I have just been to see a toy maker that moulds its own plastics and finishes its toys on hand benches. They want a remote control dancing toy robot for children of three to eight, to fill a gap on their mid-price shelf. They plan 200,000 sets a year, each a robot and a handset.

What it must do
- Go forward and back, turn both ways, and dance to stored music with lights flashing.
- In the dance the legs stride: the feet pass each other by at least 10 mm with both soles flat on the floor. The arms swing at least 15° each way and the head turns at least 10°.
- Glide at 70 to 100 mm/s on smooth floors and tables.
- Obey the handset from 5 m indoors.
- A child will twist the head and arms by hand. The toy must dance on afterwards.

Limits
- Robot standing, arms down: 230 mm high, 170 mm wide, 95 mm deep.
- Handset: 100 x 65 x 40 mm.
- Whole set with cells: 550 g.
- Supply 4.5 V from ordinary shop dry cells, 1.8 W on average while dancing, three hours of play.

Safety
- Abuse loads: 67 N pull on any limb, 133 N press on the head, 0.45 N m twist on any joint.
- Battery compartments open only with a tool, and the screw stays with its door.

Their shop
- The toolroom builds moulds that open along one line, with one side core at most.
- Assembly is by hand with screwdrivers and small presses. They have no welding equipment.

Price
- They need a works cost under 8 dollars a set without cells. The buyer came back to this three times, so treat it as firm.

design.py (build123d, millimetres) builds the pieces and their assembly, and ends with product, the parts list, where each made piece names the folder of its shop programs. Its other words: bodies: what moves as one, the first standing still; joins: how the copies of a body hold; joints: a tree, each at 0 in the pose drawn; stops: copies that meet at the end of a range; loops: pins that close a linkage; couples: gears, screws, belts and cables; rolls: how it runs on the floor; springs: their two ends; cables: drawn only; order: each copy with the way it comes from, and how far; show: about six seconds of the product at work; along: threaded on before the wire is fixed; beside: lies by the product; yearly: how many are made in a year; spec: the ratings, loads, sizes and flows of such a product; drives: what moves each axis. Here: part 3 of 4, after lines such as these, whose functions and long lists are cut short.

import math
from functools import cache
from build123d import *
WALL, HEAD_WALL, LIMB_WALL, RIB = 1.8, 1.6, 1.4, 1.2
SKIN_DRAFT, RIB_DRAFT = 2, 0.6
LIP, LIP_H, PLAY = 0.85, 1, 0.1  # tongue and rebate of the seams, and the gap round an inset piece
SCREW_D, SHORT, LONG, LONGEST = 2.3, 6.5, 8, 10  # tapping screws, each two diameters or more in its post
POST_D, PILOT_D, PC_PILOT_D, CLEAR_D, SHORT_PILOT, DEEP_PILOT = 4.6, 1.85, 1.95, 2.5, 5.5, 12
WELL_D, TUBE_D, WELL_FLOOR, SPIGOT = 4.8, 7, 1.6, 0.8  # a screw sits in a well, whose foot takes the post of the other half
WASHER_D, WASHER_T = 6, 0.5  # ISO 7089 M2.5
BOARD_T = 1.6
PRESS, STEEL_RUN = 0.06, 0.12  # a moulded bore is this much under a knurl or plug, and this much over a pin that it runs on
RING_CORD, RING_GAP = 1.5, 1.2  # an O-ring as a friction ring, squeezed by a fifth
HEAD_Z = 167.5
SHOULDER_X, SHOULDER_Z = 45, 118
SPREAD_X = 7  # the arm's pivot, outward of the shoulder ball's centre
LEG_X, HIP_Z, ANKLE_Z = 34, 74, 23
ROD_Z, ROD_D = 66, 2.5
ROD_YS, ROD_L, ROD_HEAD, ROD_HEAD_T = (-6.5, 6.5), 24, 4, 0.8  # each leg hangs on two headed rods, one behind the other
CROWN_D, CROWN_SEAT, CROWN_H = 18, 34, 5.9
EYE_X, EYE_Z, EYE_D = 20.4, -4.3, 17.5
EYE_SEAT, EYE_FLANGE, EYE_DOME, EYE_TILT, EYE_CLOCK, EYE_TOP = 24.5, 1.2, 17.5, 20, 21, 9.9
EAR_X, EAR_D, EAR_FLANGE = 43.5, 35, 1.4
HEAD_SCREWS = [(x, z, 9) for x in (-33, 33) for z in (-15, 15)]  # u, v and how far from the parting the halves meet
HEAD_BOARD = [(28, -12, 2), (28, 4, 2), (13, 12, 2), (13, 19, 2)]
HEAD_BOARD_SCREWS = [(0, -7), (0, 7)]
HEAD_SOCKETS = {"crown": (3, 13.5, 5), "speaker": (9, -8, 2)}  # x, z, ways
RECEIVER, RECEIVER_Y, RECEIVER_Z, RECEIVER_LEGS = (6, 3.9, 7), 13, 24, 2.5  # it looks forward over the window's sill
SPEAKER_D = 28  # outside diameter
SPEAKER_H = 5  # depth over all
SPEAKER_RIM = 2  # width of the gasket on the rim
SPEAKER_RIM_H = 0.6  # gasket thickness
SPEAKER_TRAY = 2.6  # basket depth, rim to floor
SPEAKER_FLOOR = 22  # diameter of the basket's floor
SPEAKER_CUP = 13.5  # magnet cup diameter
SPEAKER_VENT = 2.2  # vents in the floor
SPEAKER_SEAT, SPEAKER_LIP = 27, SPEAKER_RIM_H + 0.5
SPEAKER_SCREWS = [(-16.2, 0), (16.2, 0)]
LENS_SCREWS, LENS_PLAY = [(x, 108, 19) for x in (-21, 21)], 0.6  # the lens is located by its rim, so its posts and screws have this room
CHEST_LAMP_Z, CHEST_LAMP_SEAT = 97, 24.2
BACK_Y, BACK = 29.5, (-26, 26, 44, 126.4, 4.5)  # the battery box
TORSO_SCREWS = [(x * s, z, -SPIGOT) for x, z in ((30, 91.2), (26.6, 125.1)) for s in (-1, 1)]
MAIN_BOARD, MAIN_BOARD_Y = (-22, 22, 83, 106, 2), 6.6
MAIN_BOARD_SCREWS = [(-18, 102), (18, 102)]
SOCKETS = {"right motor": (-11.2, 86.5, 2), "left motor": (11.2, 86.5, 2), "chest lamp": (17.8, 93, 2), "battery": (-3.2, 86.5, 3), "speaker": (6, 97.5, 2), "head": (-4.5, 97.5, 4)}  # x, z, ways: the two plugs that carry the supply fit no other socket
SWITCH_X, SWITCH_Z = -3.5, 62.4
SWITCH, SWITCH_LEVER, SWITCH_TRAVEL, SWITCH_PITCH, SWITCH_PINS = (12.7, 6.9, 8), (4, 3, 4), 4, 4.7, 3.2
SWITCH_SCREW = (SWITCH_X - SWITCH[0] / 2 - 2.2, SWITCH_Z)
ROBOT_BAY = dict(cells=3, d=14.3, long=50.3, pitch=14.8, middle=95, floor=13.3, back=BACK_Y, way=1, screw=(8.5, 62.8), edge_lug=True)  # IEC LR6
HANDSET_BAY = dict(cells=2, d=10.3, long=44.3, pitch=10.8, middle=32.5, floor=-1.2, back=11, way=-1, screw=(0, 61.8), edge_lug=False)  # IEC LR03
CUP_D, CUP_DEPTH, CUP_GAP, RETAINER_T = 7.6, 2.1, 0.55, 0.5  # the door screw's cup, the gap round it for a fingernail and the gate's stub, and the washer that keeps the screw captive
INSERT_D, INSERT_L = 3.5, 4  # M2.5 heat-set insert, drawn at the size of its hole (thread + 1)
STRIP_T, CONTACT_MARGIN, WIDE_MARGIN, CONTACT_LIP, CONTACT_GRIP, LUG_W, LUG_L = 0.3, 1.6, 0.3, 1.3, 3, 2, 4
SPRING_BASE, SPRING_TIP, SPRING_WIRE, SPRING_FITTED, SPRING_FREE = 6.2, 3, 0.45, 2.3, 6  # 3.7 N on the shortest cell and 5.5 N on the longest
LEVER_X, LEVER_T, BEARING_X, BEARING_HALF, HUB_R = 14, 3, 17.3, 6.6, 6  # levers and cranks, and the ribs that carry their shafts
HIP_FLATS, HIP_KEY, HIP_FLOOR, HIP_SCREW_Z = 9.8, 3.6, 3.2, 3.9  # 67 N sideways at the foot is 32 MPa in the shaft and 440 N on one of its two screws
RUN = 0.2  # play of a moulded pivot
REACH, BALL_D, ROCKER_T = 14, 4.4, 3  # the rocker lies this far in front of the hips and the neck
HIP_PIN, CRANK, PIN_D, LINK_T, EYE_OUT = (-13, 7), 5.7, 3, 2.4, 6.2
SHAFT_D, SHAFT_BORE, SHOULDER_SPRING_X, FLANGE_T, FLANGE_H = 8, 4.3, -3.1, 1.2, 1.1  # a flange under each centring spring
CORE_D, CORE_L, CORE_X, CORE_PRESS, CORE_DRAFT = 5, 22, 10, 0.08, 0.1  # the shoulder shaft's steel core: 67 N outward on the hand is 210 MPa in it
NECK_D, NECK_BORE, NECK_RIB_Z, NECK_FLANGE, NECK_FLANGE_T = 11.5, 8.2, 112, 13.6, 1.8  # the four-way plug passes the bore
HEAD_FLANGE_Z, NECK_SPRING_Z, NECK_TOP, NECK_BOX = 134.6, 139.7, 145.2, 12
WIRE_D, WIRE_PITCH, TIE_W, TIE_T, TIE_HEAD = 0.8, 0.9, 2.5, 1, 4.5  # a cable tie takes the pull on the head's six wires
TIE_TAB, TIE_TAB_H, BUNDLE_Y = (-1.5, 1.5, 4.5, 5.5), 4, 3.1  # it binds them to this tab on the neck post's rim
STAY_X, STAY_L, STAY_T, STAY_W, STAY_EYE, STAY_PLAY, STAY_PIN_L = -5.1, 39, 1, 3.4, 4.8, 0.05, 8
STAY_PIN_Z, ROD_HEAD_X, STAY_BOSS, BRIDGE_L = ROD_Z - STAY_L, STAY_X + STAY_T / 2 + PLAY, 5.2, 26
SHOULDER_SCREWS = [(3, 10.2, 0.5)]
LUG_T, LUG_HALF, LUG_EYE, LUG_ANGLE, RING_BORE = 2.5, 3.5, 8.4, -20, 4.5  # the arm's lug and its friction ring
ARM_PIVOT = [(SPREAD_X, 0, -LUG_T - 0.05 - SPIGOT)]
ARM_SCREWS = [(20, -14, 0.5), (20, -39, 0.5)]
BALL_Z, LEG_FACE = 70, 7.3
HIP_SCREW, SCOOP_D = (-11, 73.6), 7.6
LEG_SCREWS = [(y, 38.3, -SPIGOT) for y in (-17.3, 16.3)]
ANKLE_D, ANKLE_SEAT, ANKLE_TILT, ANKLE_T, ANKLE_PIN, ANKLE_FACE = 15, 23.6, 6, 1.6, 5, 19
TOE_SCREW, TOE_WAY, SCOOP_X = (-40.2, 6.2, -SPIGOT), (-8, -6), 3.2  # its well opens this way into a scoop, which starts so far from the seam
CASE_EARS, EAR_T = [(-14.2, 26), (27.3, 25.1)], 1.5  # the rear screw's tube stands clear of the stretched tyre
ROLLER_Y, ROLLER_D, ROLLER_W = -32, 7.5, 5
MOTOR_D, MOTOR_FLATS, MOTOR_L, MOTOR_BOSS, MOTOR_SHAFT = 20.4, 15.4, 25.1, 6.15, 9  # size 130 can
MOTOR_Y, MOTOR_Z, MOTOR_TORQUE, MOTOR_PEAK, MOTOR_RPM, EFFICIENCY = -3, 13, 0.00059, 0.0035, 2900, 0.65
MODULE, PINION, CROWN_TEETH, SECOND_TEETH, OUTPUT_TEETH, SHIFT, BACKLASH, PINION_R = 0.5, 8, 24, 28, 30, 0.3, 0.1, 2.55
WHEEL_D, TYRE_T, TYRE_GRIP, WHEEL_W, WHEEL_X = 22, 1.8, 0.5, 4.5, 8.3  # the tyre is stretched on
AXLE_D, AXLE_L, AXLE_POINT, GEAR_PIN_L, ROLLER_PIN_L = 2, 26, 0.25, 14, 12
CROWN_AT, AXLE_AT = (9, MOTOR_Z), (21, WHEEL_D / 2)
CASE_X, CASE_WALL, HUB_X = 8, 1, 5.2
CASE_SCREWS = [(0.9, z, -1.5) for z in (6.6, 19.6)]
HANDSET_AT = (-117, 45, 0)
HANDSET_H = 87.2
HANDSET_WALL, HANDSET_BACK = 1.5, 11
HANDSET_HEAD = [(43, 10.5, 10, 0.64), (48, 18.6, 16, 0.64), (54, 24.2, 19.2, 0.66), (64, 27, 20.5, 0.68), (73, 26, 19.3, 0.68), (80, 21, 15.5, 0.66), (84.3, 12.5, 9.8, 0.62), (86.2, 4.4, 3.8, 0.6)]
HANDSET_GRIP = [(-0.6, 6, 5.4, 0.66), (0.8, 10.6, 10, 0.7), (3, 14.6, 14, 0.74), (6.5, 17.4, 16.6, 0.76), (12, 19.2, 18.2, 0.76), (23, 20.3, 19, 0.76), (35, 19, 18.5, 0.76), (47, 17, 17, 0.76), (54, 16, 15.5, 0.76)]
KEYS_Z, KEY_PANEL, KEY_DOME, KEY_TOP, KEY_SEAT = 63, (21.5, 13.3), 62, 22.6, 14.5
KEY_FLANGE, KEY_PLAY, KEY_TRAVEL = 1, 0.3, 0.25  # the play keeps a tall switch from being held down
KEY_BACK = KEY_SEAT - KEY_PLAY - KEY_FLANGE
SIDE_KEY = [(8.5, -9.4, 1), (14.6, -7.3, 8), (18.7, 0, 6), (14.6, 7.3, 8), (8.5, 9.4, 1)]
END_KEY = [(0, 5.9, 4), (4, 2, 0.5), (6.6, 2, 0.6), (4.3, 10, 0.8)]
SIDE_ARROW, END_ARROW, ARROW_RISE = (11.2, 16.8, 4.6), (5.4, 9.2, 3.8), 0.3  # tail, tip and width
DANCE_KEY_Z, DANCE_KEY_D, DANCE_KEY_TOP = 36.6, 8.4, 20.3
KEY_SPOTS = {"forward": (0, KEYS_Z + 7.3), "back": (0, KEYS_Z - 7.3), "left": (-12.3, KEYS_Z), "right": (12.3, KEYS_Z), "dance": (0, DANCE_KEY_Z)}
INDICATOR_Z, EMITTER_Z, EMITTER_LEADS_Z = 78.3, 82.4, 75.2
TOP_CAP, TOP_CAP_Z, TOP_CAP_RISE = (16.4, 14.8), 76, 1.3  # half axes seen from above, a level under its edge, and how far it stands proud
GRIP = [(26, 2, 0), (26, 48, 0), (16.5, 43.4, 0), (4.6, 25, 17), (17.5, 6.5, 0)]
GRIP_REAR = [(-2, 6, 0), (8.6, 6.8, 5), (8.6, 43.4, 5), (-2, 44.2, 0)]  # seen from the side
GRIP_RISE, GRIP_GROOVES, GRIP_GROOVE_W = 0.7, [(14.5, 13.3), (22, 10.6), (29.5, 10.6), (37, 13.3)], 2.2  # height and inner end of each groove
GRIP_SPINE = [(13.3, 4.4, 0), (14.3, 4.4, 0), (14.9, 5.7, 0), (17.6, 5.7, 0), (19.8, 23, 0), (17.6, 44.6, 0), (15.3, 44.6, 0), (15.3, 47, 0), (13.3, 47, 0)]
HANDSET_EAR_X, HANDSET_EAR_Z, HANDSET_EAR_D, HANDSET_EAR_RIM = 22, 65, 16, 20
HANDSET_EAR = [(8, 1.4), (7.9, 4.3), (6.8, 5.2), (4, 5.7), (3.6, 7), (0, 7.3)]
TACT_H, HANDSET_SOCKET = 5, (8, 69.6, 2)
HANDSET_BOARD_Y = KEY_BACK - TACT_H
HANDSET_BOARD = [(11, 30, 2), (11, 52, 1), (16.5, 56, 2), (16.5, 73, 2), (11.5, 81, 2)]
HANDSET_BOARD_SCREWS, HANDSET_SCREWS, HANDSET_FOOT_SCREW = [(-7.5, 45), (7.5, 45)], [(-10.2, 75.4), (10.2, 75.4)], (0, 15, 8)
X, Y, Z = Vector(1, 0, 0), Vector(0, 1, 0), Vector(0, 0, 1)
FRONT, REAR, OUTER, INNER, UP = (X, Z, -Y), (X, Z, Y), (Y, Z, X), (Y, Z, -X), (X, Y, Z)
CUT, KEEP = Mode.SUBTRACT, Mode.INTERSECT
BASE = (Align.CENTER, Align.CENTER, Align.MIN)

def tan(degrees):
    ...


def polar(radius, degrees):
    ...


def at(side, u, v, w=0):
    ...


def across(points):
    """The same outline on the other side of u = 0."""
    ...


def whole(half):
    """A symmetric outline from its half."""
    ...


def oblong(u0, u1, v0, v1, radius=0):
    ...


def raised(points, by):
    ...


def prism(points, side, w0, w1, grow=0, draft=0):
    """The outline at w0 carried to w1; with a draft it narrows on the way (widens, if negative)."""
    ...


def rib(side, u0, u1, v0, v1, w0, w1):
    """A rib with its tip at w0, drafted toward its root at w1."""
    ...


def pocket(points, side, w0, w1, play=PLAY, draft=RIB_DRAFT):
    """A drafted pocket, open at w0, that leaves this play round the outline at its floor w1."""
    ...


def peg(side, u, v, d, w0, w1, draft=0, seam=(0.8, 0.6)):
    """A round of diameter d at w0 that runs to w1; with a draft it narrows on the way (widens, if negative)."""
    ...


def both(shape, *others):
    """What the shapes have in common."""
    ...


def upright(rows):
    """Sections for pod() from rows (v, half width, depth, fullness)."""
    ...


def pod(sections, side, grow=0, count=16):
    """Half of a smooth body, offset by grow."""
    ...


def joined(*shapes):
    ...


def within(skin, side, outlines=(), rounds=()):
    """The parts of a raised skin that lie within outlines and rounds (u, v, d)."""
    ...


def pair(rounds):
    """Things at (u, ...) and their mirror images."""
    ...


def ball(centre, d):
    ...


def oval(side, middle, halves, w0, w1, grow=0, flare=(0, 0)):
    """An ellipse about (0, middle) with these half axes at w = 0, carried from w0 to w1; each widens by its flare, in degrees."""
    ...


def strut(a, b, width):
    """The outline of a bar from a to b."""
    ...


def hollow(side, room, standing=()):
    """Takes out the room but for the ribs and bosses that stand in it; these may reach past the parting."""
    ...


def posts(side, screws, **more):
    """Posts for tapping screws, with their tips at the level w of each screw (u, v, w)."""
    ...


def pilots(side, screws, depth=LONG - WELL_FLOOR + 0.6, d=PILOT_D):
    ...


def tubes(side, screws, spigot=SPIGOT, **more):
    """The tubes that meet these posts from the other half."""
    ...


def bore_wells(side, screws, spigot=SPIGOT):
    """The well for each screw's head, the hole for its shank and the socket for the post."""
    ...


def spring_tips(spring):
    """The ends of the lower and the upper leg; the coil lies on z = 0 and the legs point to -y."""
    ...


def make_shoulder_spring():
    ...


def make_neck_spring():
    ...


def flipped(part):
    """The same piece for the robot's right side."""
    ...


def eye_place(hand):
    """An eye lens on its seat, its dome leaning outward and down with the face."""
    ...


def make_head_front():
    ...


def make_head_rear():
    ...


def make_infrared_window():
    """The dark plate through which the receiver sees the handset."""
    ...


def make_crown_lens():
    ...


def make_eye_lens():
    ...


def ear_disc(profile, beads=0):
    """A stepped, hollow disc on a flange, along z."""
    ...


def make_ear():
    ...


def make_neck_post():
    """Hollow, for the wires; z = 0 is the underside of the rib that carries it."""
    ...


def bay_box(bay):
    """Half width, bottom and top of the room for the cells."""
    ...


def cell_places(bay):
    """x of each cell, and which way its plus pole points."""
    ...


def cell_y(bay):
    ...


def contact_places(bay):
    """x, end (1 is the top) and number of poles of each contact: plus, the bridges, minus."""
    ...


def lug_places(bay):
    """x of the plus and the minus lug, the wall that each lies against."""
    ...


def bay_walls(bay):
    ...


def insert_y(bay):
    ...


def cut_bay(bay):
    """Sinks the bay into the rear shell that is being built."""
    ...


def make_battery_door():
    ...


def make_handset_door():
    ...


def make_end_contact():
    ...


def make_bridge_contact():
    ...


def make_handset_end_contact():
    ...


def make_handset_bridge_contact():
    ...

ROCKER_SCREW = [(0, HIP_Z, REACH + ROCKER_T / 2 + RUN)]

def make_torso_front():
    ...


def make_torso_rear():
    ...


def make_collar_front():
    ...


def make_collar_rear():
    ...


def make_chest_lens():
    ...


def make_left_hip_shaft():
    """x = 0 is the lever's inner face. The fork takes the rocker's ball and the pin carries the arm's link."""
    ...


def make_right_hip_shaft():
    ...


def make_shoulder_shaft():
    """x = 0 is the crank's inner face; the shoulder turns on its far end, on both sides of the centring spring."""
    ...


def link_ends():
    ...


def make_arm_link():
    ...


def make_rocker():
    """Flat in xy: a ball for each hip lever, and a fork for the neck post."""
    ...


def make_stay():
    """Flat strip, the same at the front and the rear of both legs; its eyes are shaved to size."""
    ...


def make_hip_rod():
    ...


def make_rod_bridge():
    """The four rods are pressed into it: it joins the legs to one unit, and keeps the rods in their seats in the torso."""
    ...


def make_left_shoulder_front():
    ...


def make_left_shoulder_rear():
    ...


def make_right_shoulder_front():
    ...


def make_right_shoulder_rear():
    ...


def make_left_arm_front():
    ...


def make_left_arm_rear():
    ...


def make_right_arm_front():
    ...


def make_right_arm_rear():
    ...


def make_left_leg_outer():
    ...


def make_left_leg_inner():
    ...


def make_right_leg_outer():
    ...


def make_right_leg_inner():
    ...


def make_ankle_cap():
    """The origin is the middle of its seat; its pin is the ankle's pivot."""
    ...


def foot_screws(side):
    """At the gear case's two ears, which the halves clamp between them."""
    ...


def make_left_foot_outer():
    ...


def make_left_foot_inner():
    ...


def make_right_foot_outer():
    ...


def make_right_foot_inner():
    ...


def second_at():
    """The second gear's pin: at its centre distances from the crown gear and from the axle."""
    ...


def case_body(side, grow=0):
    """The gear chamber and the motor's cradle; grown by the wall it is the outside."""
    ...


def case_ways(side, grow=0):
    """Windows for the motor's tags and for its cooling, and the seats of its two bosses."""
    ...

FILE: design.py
def case_half(side):
    with BuildPart() as half:
        add(case_body(side, CASE_WALL))
        for u, v in CASE_EARS:
            add([peg(side, u, v, POST_D + 1, 0, EAR_T), prism(strut((u, v), (min(u, AXLE_AT[0]), 16), POST_D), side, 0, EAR_T)])
        bosses = [peg(side, *centre, 4.2, 1 if side is INNER and centre == second_at() else HUB_X + PLAY, 9, -RIB_DRAFT) for centre in (CROWN_AT, second_at(), AXLE_AT)]
        hollow(side, case_body(side), [*bosses, *(posts if side is OUTER else tubes)(side, CASE_SCREWS)])
        pins = [peg(side, *centre, AXLE_D + 0.04, 0, GEAR_PIN_L / 2 + PLAY) for centre in (CROWN_AT, second_at())]
        add([*case_ways(side), *pins, peg(side, *AXLE_AT, AXLE_D + STEEL_RUN, 0, 10), *(peg(side, u, v, CLEAR_D, -1, 3) for u, v in CASE_EARS)], mode=CUT)
        if side is OUTER:
            add(pilots(side, CASE_SCREWS), mode=CUT)
        else:
            bore_wells(side, CASE_SCREWS)
    return half.part


def make_gear_case():
    return case_half(OUTER)


def make_gear_case_lid():
    return case_half(INNER)


def teeth(count, z0, z1):
    """Involute teeth, 20 degrees, one of them on +x. Pinions are shifted out and wheels in."""
    shift = SHIFT if count == PINION else -SHIFT
    pitch = MODULE * count / 2
    base, root, tip = pitch * math.cos(math.radians(20)), pitch + MODULE * (shift - 1.25), PINION_R if count == PINION else pitch + MODULE * (1 + shift)
    involute = lambda r: math.degrees(math.tan(math.acos(base / r)) - math.acos(base / r))
    thickness = MODULE * (math.pi / 2 + 2 * shift * tan(20)) - BACKLASH / 2
    half = lambda r: math.degrees(thickness / 2 / pitch) + involute(pitch) - involute(max(r, base))
    start, edges = max(base, root), []
    for k in range(count):
        spot = lambda r, way, step=0: Vector(*polar(r, (k + step) * 360 / count + way * half(r)), z0)
        for way in (-1, 1):
            edges.append(Edge.make_three_point_arc(spot(start, way), spot((start + tip) / 2, way), spot(tip, way)))
            if root < base:
                edges.append(Edge.make_line(spot(root, way), spot(base, way)))
        edges += [Edge.make_line(spot(tip, -1), spot(tip, 1)), Edge.make_line(spot(root, 1), spot(root, -1, 1))]
    return Solid.extrude(Face(Wire(edges)), Z * (z1 - z0))


def make_motor_pinion():
    with BuildPart() as pinion:
        add(teeth(PINION, 0, 5))
        Cylinder((AXLE_D - PRESS) / 2, 12, mode=CUT)
    return pinion.part


CROWN_FACE, CROWN_TIP, CROWN_RING = -2.75, -1.7, (5.6, 6.55)  # the crown teeth's root and tip, from the motor's axis, and their inner and outer radius
SECOND_FACE, CROWN_HUB = (2.9, 5), 7.6  # the crown gear's hub is wider than the boss that it runs on, and is gated outside it


def make_crown_gear():
    gap = [(-0.17, CROWN_FACE, 0), (0.17, CROWN_FACE, 0), (0.67, CROWN_TIP + 0.1, 0), (-0.67, CROWN_TIP + 0.1, 0)]
    with BuildPart() as gear:
        add([peg(UP, 0, 0, 2 * CROWN_RING[1], CROWN_FACE - 1.3, CROWN_TIP), peg(UP, 0, 0, CROWN_HUB, -HUB_X, CROWN_FACE - 1)])
        add(peg(UP, 0, 0, 2 * CROWN_RING[0], CROWN_FACE, 0), mode=CUT)
        add([prism(gap, OUTER, 5, 7).rotate(Axis.Z, k * 360 / CROWN_TEETH) for k in range(CROWN_TEETH)], mode=CUT)
        add([peg(UP, 0, 0, 2 * PINION_R + 0.1, CROWN_FACE, SECOND_FACE[0] - 0.3), teeth(PINION, SECOND_FACE[0] - 0.3, HUB_X)])
        Cylinder((AXLE_D + STEEL_RUN) / 2, 12, mode=CUT)
    return gear.part


def make_second_gear():
    with BuildPart() as gear:
        add([teeth(SECOND_TEETH, *SECOND_FACE), teeth(PINION, -0.9, SECOND_FACE[0]), peg(UP, 0, 0, 4.2, SECOND_FACE[1], HUB_X)])
        Cylinder((AXLE_D + STEEL_RUN) / 2, 12, mode=CUT)
    return gear.part


def make_output_gear():
    with BuildPart() as gear:
        add([teeth(OUTPUT_TEETH, -0.5, 2.4), peg(UP, 0, 0, 3.9, -HUB_X, HUB_X)])
        Cylinder((AXLE_D - PRESS) / 2, 12, mode=CUT)
    return gear.part


def make_axle():
    """Knurled in the middle for the gear and at both ends for the wheels."""
    with BuildPart() as axle:
        Cylinder(AXLE_D / 2, AXLE_L)
        chamfer(axle.edges().filter_by(GeomType.CIRCLE), AXLE_POINT)
    return axle.part


def make_wheel():
    seat, bore = WHEEL_D / 2 - TYRE_T, (AXLE_D - PRESS) / 2
    with BuildPart() as wheel:
        with BuildSketch(Plane.XZ):
            Polygon((bore + 0.3, 0), (seat + 0.9, 0), (seat + 0.9, 0.9), (seat, 0.9), (seat, WHEEL_W - 0.3), (seat - 0.3, WHEEL_W), (seat - 1.2, WHEEL_W), (seat - 1.3, 1.4),
                    (2.6, 1.4), (2.5, WHEEL_W), (bore, WHEEL_W), (bore, 0.3), align=None)
        revolve(axis=Axis.Z)
    return wheel.part


def make_tyre():
    with BuildPart() as tyre:
        Cylinder(WHEEL_D / 2, WHEEL_W - 0.9, align=BASE)
        fillet(tyre.edges().filter_by(GeomType.CIRCLE), 0.7)
        Cylinder((WHEEL_D - TYRE_GRIP) / 2 - TYRE_T, 12, mode=CUT)
    return tyre.part


def make_roller():
    with BuildPart() as roller:
        Cylinder(ROLLER_D / 2, ROLLER_W)
        fillet(roller.edges().filter_by(GeomType.CIRCLE), 0.6)
        Cylinder((AXLE_D + STEEL_RUN) / 2, 12, mode=CUT)
    return roller.part


# ---------------------------------------------------------------- handset
def handset_head(side, grow=0):
    return pod(upright(HANDSET_HEAD), side, grow, 18)


def handset_grip(side, grow=0):
    return pod(upright(HANDSET_GRIP), side, grow, 22)


def handset_trim(side, grow=0):
    return prism(oblong(-40, 40, 0, HANDSET_H), side, 0, (HANDSET_BACK if side is REAR else 25) + grow, grow, RIB_DRAFT)


def top_cap(side, grow=0):
    return both(handset_head(side, TOP_CAP_RISE + grow), oval((Y, X, Z), 0, TOP_CAP[::-1], TOP_CAP_Z, HANDSET_H + 2, grow))


def handset_skin(side, grow=0):
    return both(joined(handset_head(side, grow), top_cap(side, grow), handset_grip(side, grow)), handset_trim(side, grow))


def grip_prism(side, grow=0):
    return pocket(GRIP, side, -2, 21, grow) if side is FRONT else prism(GRIP_REAR, OUTER, 13.6, 26, grow)


def handset_ways(side):
    """The openings along the seam: for the grips and their spines, the ears and the emitter."""
    ears = [peg(OUTER, 0, HANDSET_EAR_Z, d + 2 * PLAY, HANDSET_EAR_X, reach) for d, reach in ((HANDSET_EAR_D, 29), (HANDSET_EAR_D + 2.4, HANDSET_EAR_X + EAR_FLANGE + 0.05))]
    right = [*ears, grip_prism(side, PLAY), prism(GRIP_SPINE, side, -2, 1 + PLAY, PLAY)]
    return [*right, *(way.mirror(Plane.YZ) for way in right), peg(UP, 0, 0, 5.1, EMITTER_Z, HANDSET_H + 2)]


def key_outlines():
    """Right, left, forward and back, about the middle of the cluster."""
    return [SIDE_KEY, across(SIDE_KEY), whole(END_KEY), [(u, -v, r) for u, v, r in whole(END_KEY)]]

def handset_shell(side, standing):
    """What the two halves of the handset share."""
    add([handset_head(side), top_cap(side), handset_grip(side)])
    if side is FRONT:
        add(within(handset_head(side, 0.5), side, [oblong(-KEY_PANEL[0], KEY_PANEL[0], KEYS_Z - KEY_PANEL[1], KEYS_Z + KEY_PANEL[1], KEY_PANEL[1] - 0.5)]))
    add(both(handset_head(side, 0.5), joined(*(peg(OUTER, 0, HANDSET_EAR_Z, HANDSET_EAR_RIM, s * (HANDSET_EAR_X - 2), s * 30) for s in (-1, 1)))))
    add(handset_trim(side), mode=KEEP)
    ears = [rib(side, u, u + RIB, HANDSET_EAR_Z - 4, HANDSET_EAR_Z + 4, 5, 25) for u in (HANDSET_EAR_X - 0.15 - RIB, 0.15 - HANDSET_EAR_X)]
    spine = [rib(side, u, u + 5.5, v, v + RIB, 1 + PLAY, 20) for u in (13.3, -18.8) for v in (GRIP_SPINE[0][1] + 0.05, 45.6)]
    hollow(side, handset_skin(side, -HANDSET_WALL), [*ears, *spine, *standing])
    add(handset_ways(side), mode=CUT)


def handset_screws():
    """The two in the head pass through the board as well."""
    return [(u, v, HANDSET_BOARD_Y - BOARD_T) for u, v in HANDSET_SCREWS]


def make_handset_front():
    board = [(u, v, HANDSET_BOARD_Y) for u, v in HANDSET_SCREWS + HANDSET_BOARD_SCREWS]
    with BuildPart() as shell:
        guides = [prism(oblong(-19.6, 19.6, KEYS_Z - 11.3, KEYS_Z + 11.3, 9), FRONT, KEY_SEAT, 25, draft=-RIB_DRAFT) - peg(FRONT, 0, KEYS_Z, 9, 13, 26, 1),
                  peg(FRONT, 0, DANCE_KEY_Z, DANCE_KEY_D + 2.8, KEY_SEAT, 25, -RIB_DRAFT)]
        handset_shell(FRONT, [*guides, *posts(FRONT, [*board, HANDSET_FOOT_SCREW])])
        keys = [prism(raised(points, KEYS_Z), FRONT, KEY_SEAT - 0.01, 25, 1.5 * PLAY, RIB_DRAFT) for points in key_outlines()]
        add([*keys, peg(FRONT, 0, DANCE_KEY_Z, DANCE_KEY_D + 3 * PLAY, KEY_SEAT - 1, 25, RIB_DRAFT), peg(FRONT, 0, INDICATOR_Z, 3.2, 10, 25), *pilots(FRONT, [*board, HANDSET_FOOT_SCREW], SHORT_PILOT)], mode=CUT)
    return shell.part


def make_handset_rear():
    with BuildPart() as shell:
        foot = peg(REAR, *HANDSET_FOOT_SCREW[:2], TUBE_D, -HANDSET_FOOT_SCREW[2] - SPIGOT, 0, -RIB_DRAFT)
        prop = rib(REAR, -RIB / 2, RIB / 2, EMITTER_Z - 6, EMITTER_Z - 1 - PLAY, 0, 20)  # under the emitter's flange
        handset_shell(REAR, [*bay_walls(HANDSET_BAY), foot, prop, *tubes(REAR, handset_screws(), spigot=0)])
        cut_bay(HANDSET_BAY)
        bore_wells(REAR, [HANDSET_FOOT_SCREW])
        bore_wells(REAR, handset_screws(), spigot=0)
    return shell.part


def grip_half(side):
    half = GRIP_GROOVE_W / 2
    grooves = [prism([(x, z - half, 1), (30, z - half - 0.3, 0), (30, z + half + 0.3, 0), (x, z + half, 1)], side, -1, 25) for z, x in GRIP_GROOVES]
    ribs = both(handset_grip(side, GRIP_RISE), grip_prism(side)) - (joined(*grooves) - handset_grip(side, 0.1))
    return ribs - handset_grip(side, -1.2)


@cache
def make_right_grip():
    """Its spine is tucked behind the shells' walls at both ends."""
    with BuildPart() as grip:
        spine = both(prism(GRIP_SPINE, FRONT, -2, 2), prism(oblong(-1, 1, 0, 50), OUTER, 20, 13, draft=RIB_DRAFT))
        add([grip_half(FRONT), grip_half(REAR), spine])
    return grip.part


def make_left_grip():
    return flipped(make_right_grip())


def make_handset_ear():
    return ear_disc(HANDSET_EAR)


def arrow(tail, tip, width):
    """It points along +v."""
    neck = tip - width * 0.6
    return whole([(0, tip, 0.2), (width / 2, neck, 0.2), (1.1, neck, 0), (1.1, tail, 0.2)])


def cluster_key(outline, stem, sign):
    """z = 0 is the flange's back; the top is part of a dome over the whole cluster."""
    dome = lambda grow: Solid.make_sphere(KEY_DOME + grow, Plane((0, 0, KEY_TOP - KEY_BACK - KEY_DOME), x_dir=-Z, z_dir=Y))
    with BuildPart() as key:
        add(both(prism(outline, UP, KEY_FLANGE, 12, draft=RIB_DRAFT), dome(0)))
        fillet(key.faces().filter_by(GeomType.SPHERE).edges(), 0.3)
        add([prism(outline, UP, 0, KEY_FLANGE, 0.7), both(prism(sign, UP, KEY_FLANGE + 1, 12), dome(ARROW_RISE))])
        add(both(prism(outline, UP, -1, 12, -1.05, RIB_DRAFT), dome(-1.3)) - prism(stem, UP, -2, 13, draft=-RIB_DRAFT), mode=CUT)
    return key.part


def make_side_key():
    return cluster_key(SIDE_KEY, oblong(5, 22, -0.6, 0.6), [(v, u, r) for u, v, r in arrow(*SIDE_ARROW)])


def make_end_key():
    return cluster_key(whole(END_KEY), oblong(-0.9, 0.9, 0, 12), arrow(*END_ARROW))


def make_dance_key():
    r, top = DANCE_KEY_D / 2, DANCE_KEY_TOP - KEY_BACK
    with BuildPart() as key:
        with BuildSketch(Plane.XZ) as section:
            Polygon((0, 0), (1, 0), (1.1, top - 1.3), (r - 1.3, top - 1.5), (r - 1.2, 0), (r + 0.8, 0), (r + 0.8, KEY_FLANGE), (r, KEY_FLANGE), (r - 0.1, top - 0.3), (0, top), align=None)
            fillet(section.vertices().sort_by(Axis.Y)[-2], 0.5)
        revolve(axis=Axis.Z)
    return key.part


# ---------------------------------------------------------------- boards, bare; most of their parts stand on +z
def bare_board(outline, holes, lamps=()):
    with BuildPart() as board:
        add(prism(outline, UP, 0, BOARD_T))
        with Locations(*holes):
            Hole(CLEAR_D / 2)
        for u, v in lamps:
            with Locations((u - 1.27, v), (u + 1.27, v)):
                Hole(0.45)
    return board.part


def main_board_spot(u, v):
    return u, v - (MAIN_BOARD[2] + MAIN_BOARD[3]) / 2


def main_board_outline():
    return [(*main_board_spot(u, v), r) for u, v, r in oblong(*MAIN_BOARD)]


def make_main_board():
    return bare_board(main_board_outline(), [main_board_spot(*screw) for screw in MAIN_BOARD_SCREWS])


def make_head_board():
    return bare_board(whole(HEAD_BOARD), HEAD_BOARD_SCREWS, pair([(EYE_X, EYE_Z)]))


def make_handset_board():
    return bare_board(raised(whole(HANDSET_BOARD), -KEYS_Z), [(u, v - KEYS_Z) for u, v in HANDSET_SCREWS + HANDSET_BOARD_SCREWS], [(0, z - KEYS_Z) for z in (INDICATOR_Z, EMITTER_LEADS_Z)])


# ---------------------------------------------------------------- bought parts
def revolved(*points):
    with BuildPart() as part:
        with BuildSketch(Plane.XZ):
            Polygon(*points, align=None)
        revolve(axis=Axis.Z)
    return part.part


def pan_screw(d, length, head, height, tip, point):
    with BuildPart() as screw:
        with BuildSketch(Plane.XZ):
            with BuildLine():
                Polyline((head * 0.3, height), (0, height), (0, -length), (tip / 2, -length), (d / 2, point - length), (d / 2, 0), (head / 2, 0), (head / 2, height * 0.55))
                RadiusArc((head / 2, height * 0.55), (head * 0.3, height), -head * 0.4)
            make_face()
        revolve(axis=Axis.Z)
        with BuildSketch(Plane.XY.offset(height)):
            Rectangle(d, 0.5)
            Rectangle(0.5, d)
        extrude(amount=-height * 0.6, mode=CUT)
    return screw.part


def make_tapping_screw(length=LONG):
    return pan_screw(SCREW_D, length, 4.4, 1.9, 0.5, 1.8)


def make_door_screw():
    return pan_screw(2.5, 6, 5, 2.1, 1.9, 0.3)


def make_door_insert():
    return revolved((1.25, 0), (INSERT_D / 2, 0), (INSERT_D / 2, -INSERT_L), (1.25, -INSERT_L))


def make_screw_retainer():
    """Its bore is drawn as the screw's thread widens it."""
    return revolved((1.25, 0), (WASHER_D / 2, 0), (WASHER_D / 2, RETAINER_T), (1.25, RETAINER_T))


def make_cell_spring():
    base, tip = SPRING_BASE / 2, SPRING_TIP / 2
    return revolved((base - SPRING_WIRE, 0), (base, 0), (base, SPRING_WIRE), (tip, SPRING_FITTED), (0, SPRING_FITTED), (0, SPRING_FITTED - SPRING_WIRE / 2), (tip - SPRING_WIRE, SPRING_FITTED - SPRING_WIRE / 2), (base - SPRING_WIRE, SPRING_WIRE / 2))


def make_washer():
    return revolved((1.35, 0), (WASHER_D / 2, 0), (WASHER_D / 2, WASHER_T), (1.35, WASHER_T))


def make_pin(d=AXLE_D, length=GEAR_PIN_L):
    return revolved((0, 0), (d * 0.4, 0), (d / 2, d * 0.1), (d / 2, length - d * 0.1), (d * 0.4, length), (0, length))


def make_friction_ring():
    with BuildPart() as ring:
        Torus((RING_BORE + RING_CORD) / 2, RING_CORD / 2)
    return ring.part


def make_cable_tie():
    """Drawn tight round six wires and the tab, its tail cut off."""
    left, right, _, back = TIE_TAB
    front = BUNDLE_Y - WIRE_PITCH - WIRE_D / 2
    loop = [(left, front, 1.2), (right, front, 1.2), (right, back, 0), (left, back, 0)]
    with BuildPart() as tie:
        add(prism(oblong(left, right, front, back, 0.2), UP, 0, TIE_W, TIE_T))
        with Locations((right + TIE_HEAD / 2, (front + back) / 2, 0)):
            Box(TIE_HEAD, TIE_HEAD, TIE_W + TIE_T, align=BASE)
        add(prism(loop, UP, -1, 3 * TIE_W), mode=CUT)
    return tie.part


def make_cell(bay=ROBOT_BAY):
    r, long, pip = bay["d"] / 2, bay["long"], round(bay["d"] * 0.18, 2)
    return revolved((0, 0), (r - 0.4, 0), (r, 0.5), (r, long - 1.7), (r - 0.4, long - 1.2), (pip, long - 1.2), (pip, long), (0, long))


def make_lamp(d=3, legs=4, bent=0):
    """A leaded LED, its flange on z = 0; bent legs turn off toward -y."""
    top = {3: 5.2, 5: 8.6}[d]
    with BuildPart() as lamp:
        Cylinder(d / 2, top, align=BASE)
        fillet(lamp.edges().sort_by(Axis.Z)[-1], d / 2 - 0.1)
        Cylinder(d / 2 + 0.4, 1, align=BASE)
        add([prism(oblong(x - 0.25, x + 0.25, -0.25, 0.25), UP, -legs, 0.5) for x in (-1.27, 1.27)])
        if bent:
            add([prism(oblong(x - 0.25, x + 0.25, -bent, 0.25), UP, -legs, 0.5 - legs) for x in (-1.27, 1.27)])
    return lamp.part


def make_receiver():
    """Stands on its cropped legs with its back on y = 0; the lens looks along -y."""
    width, depth, height = RECEIVER
    with BuildPart() as receiver:
        Box(width, depth, height, align=(Align.CENTER, Align.MAX, Align.MIN))
        add(ball((0, 0.5 - depth, 4.2), 4.4))
        add([prism(oblong(x - 0.25, x + 0.25, -1.5, -1.1), UP, -RECEIVER_LEGS, 0.5) for x in (-2.54, 0, 2.54)])
    return receiver.part


def make_socket(ways=2):
    """JST ZH, top entry."""
    with BuildPart() as socket:
        Box(1.5 * ways + 3, 3.5, 4.5, align=BASE)
        with Locations((0, 0, 1.2)):
            Box(1.5 * ways + 1.6, 2.3, 4, align=BASE, mode=CUT)
        with Locations((0, 1.4, 1.2)):
            Box(1, 1, 4, align=BASE, mode=CUT)  # keyway
    return socket.part


def make_plug(ways=2):
    with BuildPart() as plug:
        with Locations((0, 0, 1.2)):
            Box(1.5 * ways + 1.6 + PRESS, 2.3, 4.6, align=BASE)
        with Locations((0, 1.3, 1.2)):
            Box(0.9, 0.6, 4.6, align=BASE)
    return plug.part


def make_motor():
    """Size 130 can, its front on z = 0, with two solder tags on the end cap."""
    with BuildPart() as motor:
        with BuildSketch():
            Circle(MOTOR_D / 2)
            Rectangle(MOTOR_D + 1, MOTOR_FLATS, mode=KEEP)
        extrude(amount=-MOTOR_L)
        add([peg(UP, 0, 0, MOTOR_BOSS, -MOTOR_L - 2.1, 1.6), *(prism(oblong(x - 0.9, x + 0.9, MOTOR_FLATS / 2 - 1, MOTOR_FLATS / 2 + 1), UP, 2.4 - MOTOR_L, 2.8 - MOTOR_L) for x in (-3, 3))])
        add(peg(UP, 0, 0, AXLE_D + 0.04, -MOTOR_L, 2), mode=CUT)
    return motor.part


def make_motor_shaft():
    return revolved((0, 0.1 - MOTOR_L), (AXLE_D / 2, 0.1 - MOTOR_L), (AXLE_D / 2, MOTOR_SHAFT - 0.2), (AXLE_D / 2 - 0.2, MOTOR_SHAFT), (0, MOTOR_SHAFT))


def make_speaker_basket():
    a, b, g = SPEAKER_D / 2 - SPEAKER_RIM - 0.8, SPEAKER_FLOOR / 2, -SPEAKER_RIM_H
    with BuildPart() as basket:
        with BuildSketch(Plane.XZ):  # 0.5 mm sheet, pressed to a tray with a flat rim
            with BuildLine():
                Polyline((0, -SPEAKER_TRAY), (b, -SPEAKER_TRAY), (a, g), (SPEAKER_D / 2, g), (SPEAKER_D / 2, g - 0.5), (a + 0.5, g - 0.5), (b + 0.4, -SPEAKER_TRAY - 0.5), (0, -SPEAKER_TRAY - 0.5), close=True)
            make_face()
        revolve(axis=Axis.Z)
        with PolarLocations((SPEAKER_CUP + SPEAKER_FLOOR) / 4, 6):
            Cylinder(SPEAKER_VENT / 2, 100, mode=Mode.SUBTRACT)
        with Locations((0, 0, -SPEAKER_H)):
            Cylinder(SPEAKER_CUP / 2, SPEAKER_H - SPEAKER_TRAY, align=(Align.CENTER, Align.CENTER, Align.MIN))  # the magnet in its cup
        fillet(basket.edges().group_by(Axis.Z)[0], 0.5)
    return basket.part


def make_speaker_cone():
    a, g, c = SPEAKER_D / 2 - SPEAKER_RIM, -SPEAKER_RIM_H, SPEAKER_CUP * 0.36
    roll, low = 0.07 * SPEAKER_D, -SPEAKER_TRAY + 0.6
    with BuildPart() as cone:
        with BuildSketch(Plane.XZ):  # rim, roll, cone and dome: one curve drawn twice, 0.25 mm apart
            with BuildLine():
                for up in (0, 0.25):
                    Line((a - 0.02, g + up), (a - 0.8, g + up))
                    ThreePointArc((a - 0.8, g + up), (a - 0.8 - roll / 2, g + up + 0.1 * roll), (a - 0.8 - roll, g + up))
                    Line((a - 0.8 - roll, g + up), (c, low + up))
                    ThreePointArc((c, low + up), (c / 2, low + up + 0.19 * c), (0, low + up + 0.25 * c))
                Line((a - 0.02, g), (a - 0.02, g + 0.25))
                Line((0, low + 0.25 * c), (0, low + 0.25 * c + 0.25))
            make_face()
        revolve(axis=Axis.Z)
    return cone.part


def make_speaker_gasket():
    with BuildPart() as gasket:
        Cylinder(SPEAKER_D / 2, SPEAKER_RIM_H, align=(Align.CENTER, Align.CENTER, Align.MAX))
        Cylinder(SPEAKER_D / 2 - SPEAKER_RIM, SPEAKER_RIM_H, align=(Align.CENTER, Align.CENTER, Align.MAX), mode=Mode.SUBTRACT)
    return gasket.part


def make_speaker_terminals():
    wide = (SPEAKER_FLOOR - SPEAKER_CUP) / 2 - 0.6
    with BuildPart() as terminals:
        with Locations((0, -(SPEAKER_FLOOR + SPEAKER_CUP) / 4, -SPEAKER_TRAY - 0.5)):
            Box(SPEAKER_CUP * 0.38, wide, 0.6, align=(Align.CENTER, Align.CENTER, Align.MAX))
        with Locations((-SPEAKER_CUP * 0.1, -(SPEAKER_FLOOR + SPEAKER_CUP) / 4, -SPEAKER_TRAY - 1.1), (SPEAKER_CUP * 0.1, -(SPEAKER_FLOOR + SPEAKER_CUP) / 4, -SPEAKER_TRAY - 1.1)):
            Cylinder(min(wide, SPEAKER_CUP * 0.2) * 0.4, 0.2, align=(Align.CENTER, Align.CENTER, Align.MAX))  # solder
    return terminals.part


def make_switch():
    length, width, height = SWITCH
    with BuildPart() as body:
        Box(length, width, height, align=BASE)
        with Locations((0, 0, height)):
            Box(SWITCH_LEVER[0] + SWITCH_TRAVEL + 0.2, SWITCH_LEVER[1] + 0.2, 2, mode=CUT)
        with GridLocations(SWITCH_PITCH, 1, 3, 1):
            Box(1.2, 0.4, 2 * SWITCH_PINS)
    return body.part


def make_switch_lever():
    """Drawn switched off."""
    with BuildPart() as lever:
        with Locations((-SWITCH_TRAVEL / 2, 0, SWITCH[2] - 0.95)):
            Box(*SWITCH_LEVER[:2], SWITCH_LEVER[2] + 0.95, align=BASE)
    return lever.part


def make_tact_switch():
    with BuildPart() as body:
        Box(6, 6, 3.5, align=BASE)
        with GridLocations(7.4, 4.5, 2, 2):
            Box(1.6, 0.7, 0.3, align=BASE)
        add(peg(UP, 0, 0, 3.6, 2.7 - KEY_TRAVEL, 4), mode=CUT)
    return body.part


def make_tact_button():
    return revolved((0, 2.7), (1.75, 2.7), (1.75, TACT_H - 0.15), (1.6, TACT_H), (0, TACT_H))


# ---------------------------------------------------------------- places
SIDES = {"left": 1, "right": -1}
HEAD, HANDSET = Pos(0, 0, HEAD_Z), Pos(*HANDSET_AT)
SHOULDERS, LEGS = [Pos(s * SHOULDER_X, 0, SHOULDER_Z) for s in (1, -1)], [Pos(s * LEG_X, 0, 0) for s in (1, -1)]


def facing(origin, way, x_dir=None):
    """A place whose z axis points that way."""
    return Plane(origin, x_dir=x_dir or (Y if abs(way.X) > 0.9 else X), z_dir=way).location


def in_wells(side, screws):
    return [facing(at(side, u, v, WELL_FLOOR - w), side[2]) for u, v, w in screws]


def on_face(side, spots, w):
    return [facing(at(side, u, v, w), side[2]) for u, v in spots]


def on_both_legs(places):
    """places(outer, inner) gives places in a leg from the sides that its two halves face."""
    return [leg * place for leg, sides in zip(LEGS, ((OUTER, INNER), (INNER, OUTER))) for place in places(*sides)]


def socket_places():
    """Main board, head board and handset board: the place of each socket, by name."""
    places = {name: facing((x, MAIN_BOARD_Y - BOARD_T, z), -Y) for name, (x, z, _) in SOCKETS.items()}
    places |= {f"head {name}": HEAD * facing((x, BOARD_T + EYE_FLANGE - EYE_SEAT, z), Y) for name, (x, z, _) in HEAD_SOCKETS.items()}
    return places | {"handset": HANDSET * facing(at(REAR, *HANDSET_SOCKET[:2], BOARD_T - HANDSET_BOARD_Y), Y)}


def spring_places():
    """The neck's centring spring, the left shoulder's and the right one's."""
    return [Pos(0, 0, NECK_SPRING_Z), *(frame * facing((s * SHOULDER_SPRING_X, 0, 0), X * s, Z * -s) for s, frame in zip((1, -1), SHOULDERS))]


def on_axle(centre, turn=0):
    return [leg * facing((0, *centre), X) * Rot(0, 0, turn) for leg in LEGS]


def meshing(turn, a, b, count):
    """How far a wheel at b is turned to mesh with a pinion at a."""
    way = math.degrees(math.atan2(b[1] - a[1], b[0] - a[0]))
    return way + 180 + (180 - (turn - way) * PINION) / count


def contact_seats(bay, poles):
    ends = bay_box(bay)[1:]
    return [facing((x, cell_y(bay), ends[end > 0]), Z * -end, Y) for x, end, count in contact_places(bay) if count == poles]


def spring_seats(bay):
    """On the contact at each cell's minus pole."""
    return [facing((x, cell_y(bay), bay_box(bay)[1 + (way < 0)] + way * STRIP_T), Z * way) for x, way in cell_places(bay)]


def cell_seats(bay):
    return [place * Pos(0, 0, SPRING_FITTED) for place in spring_seats(bay)]


def lug_tip(bay, index):
    x, wall, end = lug_places(bay)[index]
    return x, bay["floor"] - LUG_L + 0.5, wall - end * STRIP_T


if __name__ == "__main__":
    short_screw, long_screw, case_screw = (make_tapping_screw(length) for length in (SHORT, LONG, LONGEST))
    retainer, cell_spring, shoulder_spring = make_screw_retainer(), make_cell_spring(), make_shoulder_spring()
    stay, hip_rod, stay_pin, shaft_core = make_stay(), make_hip_rod(), make_pin(ROD_D, STAY_PIN_L), make_pin(CORE_D, CORE_L)
    washer, door_screw, door_insert, small_lamp, eye_lamp = make_washer(), make_door_screw(), make_door_insert(), make_lamp(), make_lamp(5, BOARD_T + 0.8)
    eye, ear, shaft, link, ring, ankle_cap = make_eye_lens(), make_ear(), make_shoulder_shaft(), make_arm_link(), make_friction_ring(), make_ankle_cap()
    case, lid, motor, motor_shaft, pinion = make_gear_case(), make_gear_case_lid(), make_motor(), make_motor_shaft(), make_motor_pinion()
    crown, second, output, axle, wheel, tyre, roller = make_crown_gear(), make_second_gear(), make_output_gear(), make_axle(), make_wheel(), make_tyre(), make_roller()
    gear_pin, roller_pin, socket, plug = make_pin(), make_pin(AXLE_D, ROLLER_PIN_L), make_socket(), make_plug()
    end_contact, bridge_contact, small_contact, cell, small_cell = make_end_contact(), make_bridge_contact(), make_handset_end_contact(), make_cell(), make_cell(HANDSET_BAY)
    side_key, end_key, handset_ear, tact, tact_button = make_side_key(), make_end_key(), make_handset_ear(), make_tact_switch(), make_tact_button()

    board_y, main_y, bays = EYE_SEAT - EYE_FLANGE, MAIN_BOARD_Y - BOARD_T, ((Pos(), ROBOT_BAY), (HANDSET, HANDSET_BAY))
    switch, speaker = facing((SWITCH_X, BACK_Y - WALL - SWITCH[2], SWITCH_Z), Y), HEAD * facing((0, SPEAKER_SEAT, 0), Y, -X)
    motors = [leg * facing((0, MOTOR_Y, MOTOR_Z), Y, -X) for leg in LEGS]
    wheels = [leg * facing((s * WHEEL_X, *AXLE_AT), X * s) for leg in LEGS for s in (1, -1)]
    second_turn = meshing(0, CROWN_AT, second_at(), SECOND_TEETH)
    low, high = link_ends()
    sockets = socket_places()
    battery_socket, head_socket, crown_socket = (sockets.pop(name) for name in ("battery", "head", "head crown"))
    switches = [HANDSET * facing((x, -HANDSET_BOARD_Y, z), -Y, Z if x else X) for x, z in KEY_SPOTS.values()]
    keys = [HANDSET * facing((0, -KEY_BACK, KEYS_Z), -Y, way) for way in (X, -X)]
    assembly = Compound(children=[
        make_torso_rear(),  # Torso rear-1
        make_torso_front(),  # Torso front-1
        make_collar_front(),  # Collar front-1
        make_collar_rear(),  # Collar rear-1
        make_chest_lens(),  # Chest lens-1
        *[place * long_screw for place in in_wells(REAR, TORSO_SCREWS + ROCKER_SCREW)],  # Torso screw
        *[place * short_screw for place in in_wells(REAR, LENS_SCREWS)],  # Lens screw
        facing((0, 1 - CHEST_LAMP_SEAT, CHEST_LAMP_Z), -Y) * small_lamp,  # Chest lamp-1
        facing((0, MAIN_BOARD_Y, (MAIN_BOARD[2] + MAIN_BOARD[3]) / 2), -Y) * make_main_board(),  # Main board-1
        *[place * short_screw for place in on_face(FRONT, MAIN_BOARD_SCREWS, -main_y)],  # Main board screw
        *[place * socket for place in sockets.values()],  # Socket
        *[place * plug for place in sockets.values()],  # Plug
        battery_socket * make_socket(3),  # Battery socket-1
        battery_socket * make_plug(3),  # Battery plug-1
        head_socket * make_socket(4),  # Head socket-1
        head_socket * make_plug(4),  # Head plug-1
        crown_socket * make_socket(5),  # Crown socket-1
        crown_socket * make_plug(5),  # Crown plug-1
        switch * make_switch(),  # Power switch-1
        switch * make_switch_lever(),  # Power switch lever-1
        facing(at(REAR, *SWITCH_SCREW, switch.position.Y), -Y) * washer,  # Switch washer-1
        facing(at(REAR, *SWITCH_SCREW, switch.position.Y - WASHER_T), -Y) * short_screw,  # Switch screw-1
        *[place * end_contact for place in contact_seats(ROBOT_BAY, 1)],  # End contact
        *[place * bridge_contact for place in contact_seats(ROBOT_BAY, 2)],  # Bridge contact
        *[place * cell for place in cell_seats(ROBOT_BAY)],  # AA cell
        Pos(0, BACK_Y, ROBOT_BAY["middle"]) * make_battery_door(),  # Battery door-1
        *[frame * place * cell_spring for frame, bay in bays for place in spring_seats(bay)],  # Cell spring
        *[frame * facing(at(REAR, *bay["screw"], insert_y(bay)), Y) * door_insert for frame, bay in bays],  # Door insert
        *[frame * facing(at(REAR, *bay["screw"], insert_y(bay)), Y) * retainer for frame, bay in bays],  # Screw retainer
        *[frame * facing(at(REAR, *bay["screw"], bay["back"] - CUP_DEPTH), Y) * door_screw for frame, bay in bays],  # Door screw
        *[facing((s * (LEG_X + ROD_HEAD_X), y, ROD_Z), X * s) * hip_rod for s in (1, -1) for y in ROD_YS],  # Hip rod
        facing((0, 0, ROD_Z), X, -Z) * make_rod_bridge(),  # Rod bridge-1
        facing((0, -REACH, HIP_Z), -Y) * make_rocker(),  # Rocker-1
        *[facing((s * (LEVER_X - RUN - LINK_T / 2), low.X, low.Y), X, at(OUTER, (high - low).X, (high - low).Y)) * link for s in (1, -1)],  # Arm link

        HEAD * make_head_front(),  # Head front-1
        HEAD * make_head_rear(),  # Head rear-1
        HEAD * make_infrared_window(),  # Infrared window-1
        HEAD * Pos(0, 0, CROWN_SEAT) * make_crown_lens(),  # Crown lens-1
        HEAD * Pos(0, 0, CROWN_SEAT - 2.2) * small_lamp,  # Crown lamp-1
        *[HEAD * eye_place(s) * eye for s in (1, -1)],  # Eye lens
        *[HEAD * facing((s * EAR_X, 0, 0), X * s) * ear for s in (1, -1)],  # Ear
        Pos(0, 0, NECK_RIB_Z) * make_neck_post(),  # Neck post-1
        spring_places()[0] * make_neck_spring(),  # Neck spring-1
        Pos(0, 0, NECK_TOP) * make_cable_tie(),  # Cable tie-1
        HEAD * facing((0, BOARD_T - board_y, 0), -Y) * make_head_board(),  # Head board-1
        *[HEAD * facing((s * EYE_X, -board_y, EYE_Z), -Y) * eye_lamp for s in (1, -1)],  # Eye lamp
        HEAD * Pos(0, -RECEIVER_Y, RECEIVER_Z) * make_receiver(),  # Infrared receiver-1
        *[HEAD * place * short_screw for place in on_face(REAR, HEAD_BOARD_SCREWS, BOARD_T - board_y)],  # Head board screw
        speaker * make_speaker_basket(),  # Speaker basket-1
        speaker * make_speaker_cone(),  # Speaker cone-1
        speaker * make_speaker_gasket(),  # Speaker gasket-1
        speaker * make_speaker_terminals(),  # Speaker terminals-1
        *[HEAD * place * washer for place in on_face(FRONT, SPEAKER_SCREWS, SPEAKER_LIP - SPEAKER_SEAT)],  # Speaker washer
        *[HEAD * place * short_screw for place in on_face(FRONT, SPEAKER_SCREWS, SPEAKER_LIP + WASHER_T - SPEAKER_SEAT)],  # Speaker screw
        *[HEAD * place * long_screw for place in in_wells(REAR, HEAD_SCREWS)],  # Head screw

        SHOULDERS[0] * make_left_shoulder_front(),  # Left shoulder front-1
        SHOULDERS[0] * make_left_shoulder_rear(),  # Left shoulder rear-1
        SHOULDERS[1] * make_right_shoulder_front(),  # Right shoulder front-1
        SHOULDERS[1] * make_right_shoulder_rear(),  # Right shoulder rear-1
        *[Pos(s * LEVER_X, 0, SHOULDER_Z) * Rot(0, turn, 0) * shaft for s, turn in ((1, 0), (-1, 180))],  # Shoulder shaft
        *[facing((s * (LEVER_X + CORE_X), 0, SHOULDER_Z), X * s) * shaft_core for s in (1, -1)],  # Shoulder core
        *[place * shoulder_spring for place in spring_places()[1:]],  # Shoulder spring
        *[frame * facing((s * SPREAD_X, -LUG_T - RING_GAP / 2, 0), Y) * ring for s, frame in zip((1, -1), SHOULDERS)],  # Friction ring
        *[frame * place * long_screw for s, frame in zip((1, -1), SHOULDERS) for place in in_wells(REAR, [(s * u, v, w) for u, v, w in SHOULDER_SCREWS + ARM_PIVOT])],  # Shoulder screw
        SHOULDERS[0] * make_left_arm_front(),  # Left arm front-1
        SHOULDERS[0] * make_left_arm_rear(),  # Left arm rear-1
        SHOULDERS[1] * make_right_arm_front(),  # Right arm front-1
        SHOULDERS[1] * make_right_arm_rear(),  # Right arm rear-1
        *[frame * place * long_screw for s, frame in zip((1, -1), SHOULDERS) for place in in_wells(REAR, [(s * u, v, w) for u, v, w in ARM_SCREWS])],  # Arm screw

        LEGS[0] * make_left_leg_outer(),  # Left leg outer-1
        LEGS[0] * make_left_leg_inner(),  # Left leg inner-1
        LEGS[1] * make_right_leg_outer(),  # Right leg outer-1
        LEGS[1] * make_right_leg_inner(),  # Right leg inner-1

        Pos(LEVER_X, 0, HIP_Z) * make_left_hip_shaft(),  # Left hip shaft-1
        Pos(-LEVER_X, 0, HIP_Z) * make_right_hip_shaft(),  # Right hip shaft-1
        *[facing((s * (LEG_X + STAY_X), y, ROD_Z), X * way, Y * way) * Pos(0, 0, -STAY_T / 2) * stay for s in (1, -1) for y, way in zip(ROD_YS, (-1, 1))],  # Stay
        *[facing((s * (LEG_X + STAY_X) - STAY_PIN_L / 2, y, STAY_PIN_Z), X) * stay_pin for s in (1, -1) for y in ROD_YS],  # Stay pin
        *[place * case_screw for place in on_both_legs(lambda outer, inner: on_face(outer, [(0, HIP_Z + s * HIP_SCREW_Z) for s in (-1, 1)], HIP_KEY + HIP_FLOOR - LEG_FACE))],  # Hip shaft screw
        *[place * short_screw for place in on_both_legs(lambda outer, inner: in_wells(outer, [(*HIP_SCREW, 0)]))],  # Hip screw
        *[place * long_screw for place in on_both_legs(lambda outer, inner: in_wells(inner, LEG_SCREWS))],  # Leg screw
        *[leg * Rot(0, 0, turn) * Pos(ANKLE_SEAT, 0, ANKLE_Z) * ankle_cap for leg in LEGS for turn in (0, 180)],  # Ankle cap
        LEGS[0] * make_left_foot_outer(),  # Left foot outer-1
        LEGS[0] * make_left_foot_inner(),  # Left foot inner-1
        LEGS[1] * make_right_foot_outer(),  # Right foot outer-1
        LEGS[1] * make_right_foot_inner(),  # Right foot inner-1
        *[place * short_screw for place in on_both_legs(lambda outer, inner: in_wells(inner, [TOE_SCREW]))],  # Toe screw
        *[place * case_screw for place in on_both_legs(lambda outer, inner: in_wells(inner, foot_screws(INNER)))],  # Foot screw
        *[place * Pos(0, 0, -ROLLER_PIN_L / 2) * roller_pin for place in on_axle((ROLLER_Y, ROLLER_D / 2))],  # Roller pin
        *[place * roller for place in on_axle((ROLLER_Y, ROLLER_D / 2))],  # Roller
        *[leg * case for leg in LEGS],  # Gear case
        *[leg * lid for leg in LEGS],  # Gear case lid
        *[leg * place * long_screw for leg in LEGS for place in in_wells(INNER, CASE_SCREWS)],  # Gear case screw
        *[place * motor for place in motors],  # Motor
        *[place * motor_shaft for place in motors],  # Motor shaft
        *[place * Pos(0, 0, MOTOR_SHAFT - 5.3) * pinion for place in motors],  # Motor pinion
        *[on_axle(centre)[k] * Pos(0, 0, -GEAR_PIN_L / 2) * gear_pin for k in (0, 1) for centre in (CROWN_AT, second_at())],  # Gear pin
        *[place * crown for place in on_axle(CROWN_AT)],  # Crown gear
        *[place * second for place in on_axle(second_at(), second_turn)],  # Second gear
        *[place * output for place in on_axle(AXLE_AT, meshing(second_turn, second_at(), AXLE_AT, OUTPUT_TEETH))],  # Output gear
        *[place * axle for place in on_axle(AXLE_AT)],  # Axle
        *[place * wheel for place in wheels],  # Wheel
        *[place * Pos(0, 0, 0.9) * tyre for place in wheels],  # Tyre

        HANDSET * make_handset_front(),  # Handset front-1
        HANDSET * make_handset_rear(),  # Handset rear-1
        HANDSET * make_right_grip(),  # Right grip-1
        HANDSET * make_left_grip(),  # Left grip-1
        *[HANDSET * facing((s * HANDSET_EAR_X, 0, HANDSET_EAR_Z), X * s) * handset_ear for s in (1, -1)],  # Handset ear
        *[place * end_key for place in keys],  # End key
        *[place * side_key for place in keys[::-1]],  # Side key
        HANDSET * facing((0, -KEY_BACK, DANCE_KEY_Z), -Y) * make_dance_key(),  # Dance key-1
        HANDSET * facing((0, BOARD_T - HANDSET_BOARD_Y, KEYS_Z), -Y) * make_handset_board(),  # Handset board-1
        *[place * tact for place in switches],  # Key switch
        *[place * tact_button for place in switches],  # Key switch button
        HANDSET * facing((0, -HANDSET_BOARD_Y - 1.5, INDICATOR_Z), -Y) * make_lamp(3, 1.5 + BOARD_T),  # Indicator-1
        HANDSET * Pos(0, 0, EMITTER_Z - 1) * make_lamp(5, EMITTER_Z - 1 - EMITTER_LEADS_Z + 0.25, HANDSET_BOARD_Y),  # Emitter-1
        *[HANDSET * place * short_screw for place in on_face(REAR, HANDSET_BOARD_SCREWS, BOARD_T - HANDSET_BOARD_Y)],  # Handset board screw
        *[HANDSET * place * long_screw for place in in_wells(REAR, handset_screws())],  # Handset screw
        HANDSET * in_wells(REAR, [HANDSET_FOOT_SCREW])[0] * short_screw,  # Handset foot screw-1
        *[HANDSET * place * small_contact for place in contact_seats(HANDSET_BAY, 1)],  # Handset end contact
        HANDSET * contact_seats(HANDSET_BAY, 2)[0] * make_handset_bridge_contact(),  # Handset bridge contact-1
        *[HANDSET * place * small_cell for place in cell_seats(HANDSET_BAY)],  # AAA cell
        HANDSET * Pos(0, HANDSET_BACK, HANDSET_BAY["middle"]) * make_handset_door(),  # Handset door-1
    ])


# ---------------------------------------------------------------- product
WHITE, BLACK, RED, NATURAL = "#f4f4f2 plastic", "#111111 plastic", "#d8261c plastic", "#ece8dc plastic"


def made(names, material, finish, **more):
    return {name: {"folder": name.lower().replace(" ", "_"), "material": material, "finish": finish, **more} for name in names}


def bought(names, what, **more):
    return {name: {"bought": what, **more} for name in names}


def copies(name, *numbers):
    return [f"{name}-{n}" for n in numbers or (1,)]


def ones(*names):
    return [f"{name}-1" for name in names]


def put(names, way=None, travel=30):
    return {"put": names, **({"from": list(way), "travel": travel} if way else {})}


def group(name, *steps):
    return {"group": name, "steps": list(steps)}


def hinge(name, on, moves, spot, axis, limits=None, **more):
    return {"name": name, "type": "hinge", "on": on, "moves": moves, "at": list(spot), "axis": list(axis), **({"range": list(limits)} if limits else {}), **more}


def ball_in_fork(fork, carrier, spot, grip):
    """The hips', the rocker's and the neck's axes meet in one point, so a ball slides between its fork's jaws square to its radius from there."""
    radius = (spot - Z * HIP_Z).normalized()
    return {"between": [fork, carrier], "type": "slot", "at": list(spot), "axis": list(radius), "along": list(radius.cross(grip))}


def wire(colour, *stations):
    """Stranded 28 AWG through stations (body, place) or (body, place, direction)."""
    spots = [Vector(station[1]) for station in stations]
    ways = [station[2] if len(station) > 2 else (spots[min(k + 1, len(spots) - 1)] - spots[max(k - 1, 0)]).normalized() for k, station in enumerate(stations)]
    return {"d": WIRE_D, "finish": f"{colour} plastic", "through": [[station[0], [round(v, 2) for v in spot], [round(v, 2) for v in way]] for station, spot, way in zip(stations, spots, ways)]}


def into_plug(name, pin, ways=2, body="torso"):
    place = socket_places()[name]
    return body, tuple((place * Pos(1.5 * (pin - (ways - 1) / 2), 0, 5.8)).position), -place.z_axis.direction


def centring(copy, place, spring, shaft, shell):
    return {"copy": copy, **{key: [body, list((place * Pos(tip)).position)] for key, body, tip in zip(("from", "to"), (shaft, shell), spring_tips(spring))}, "window": True}
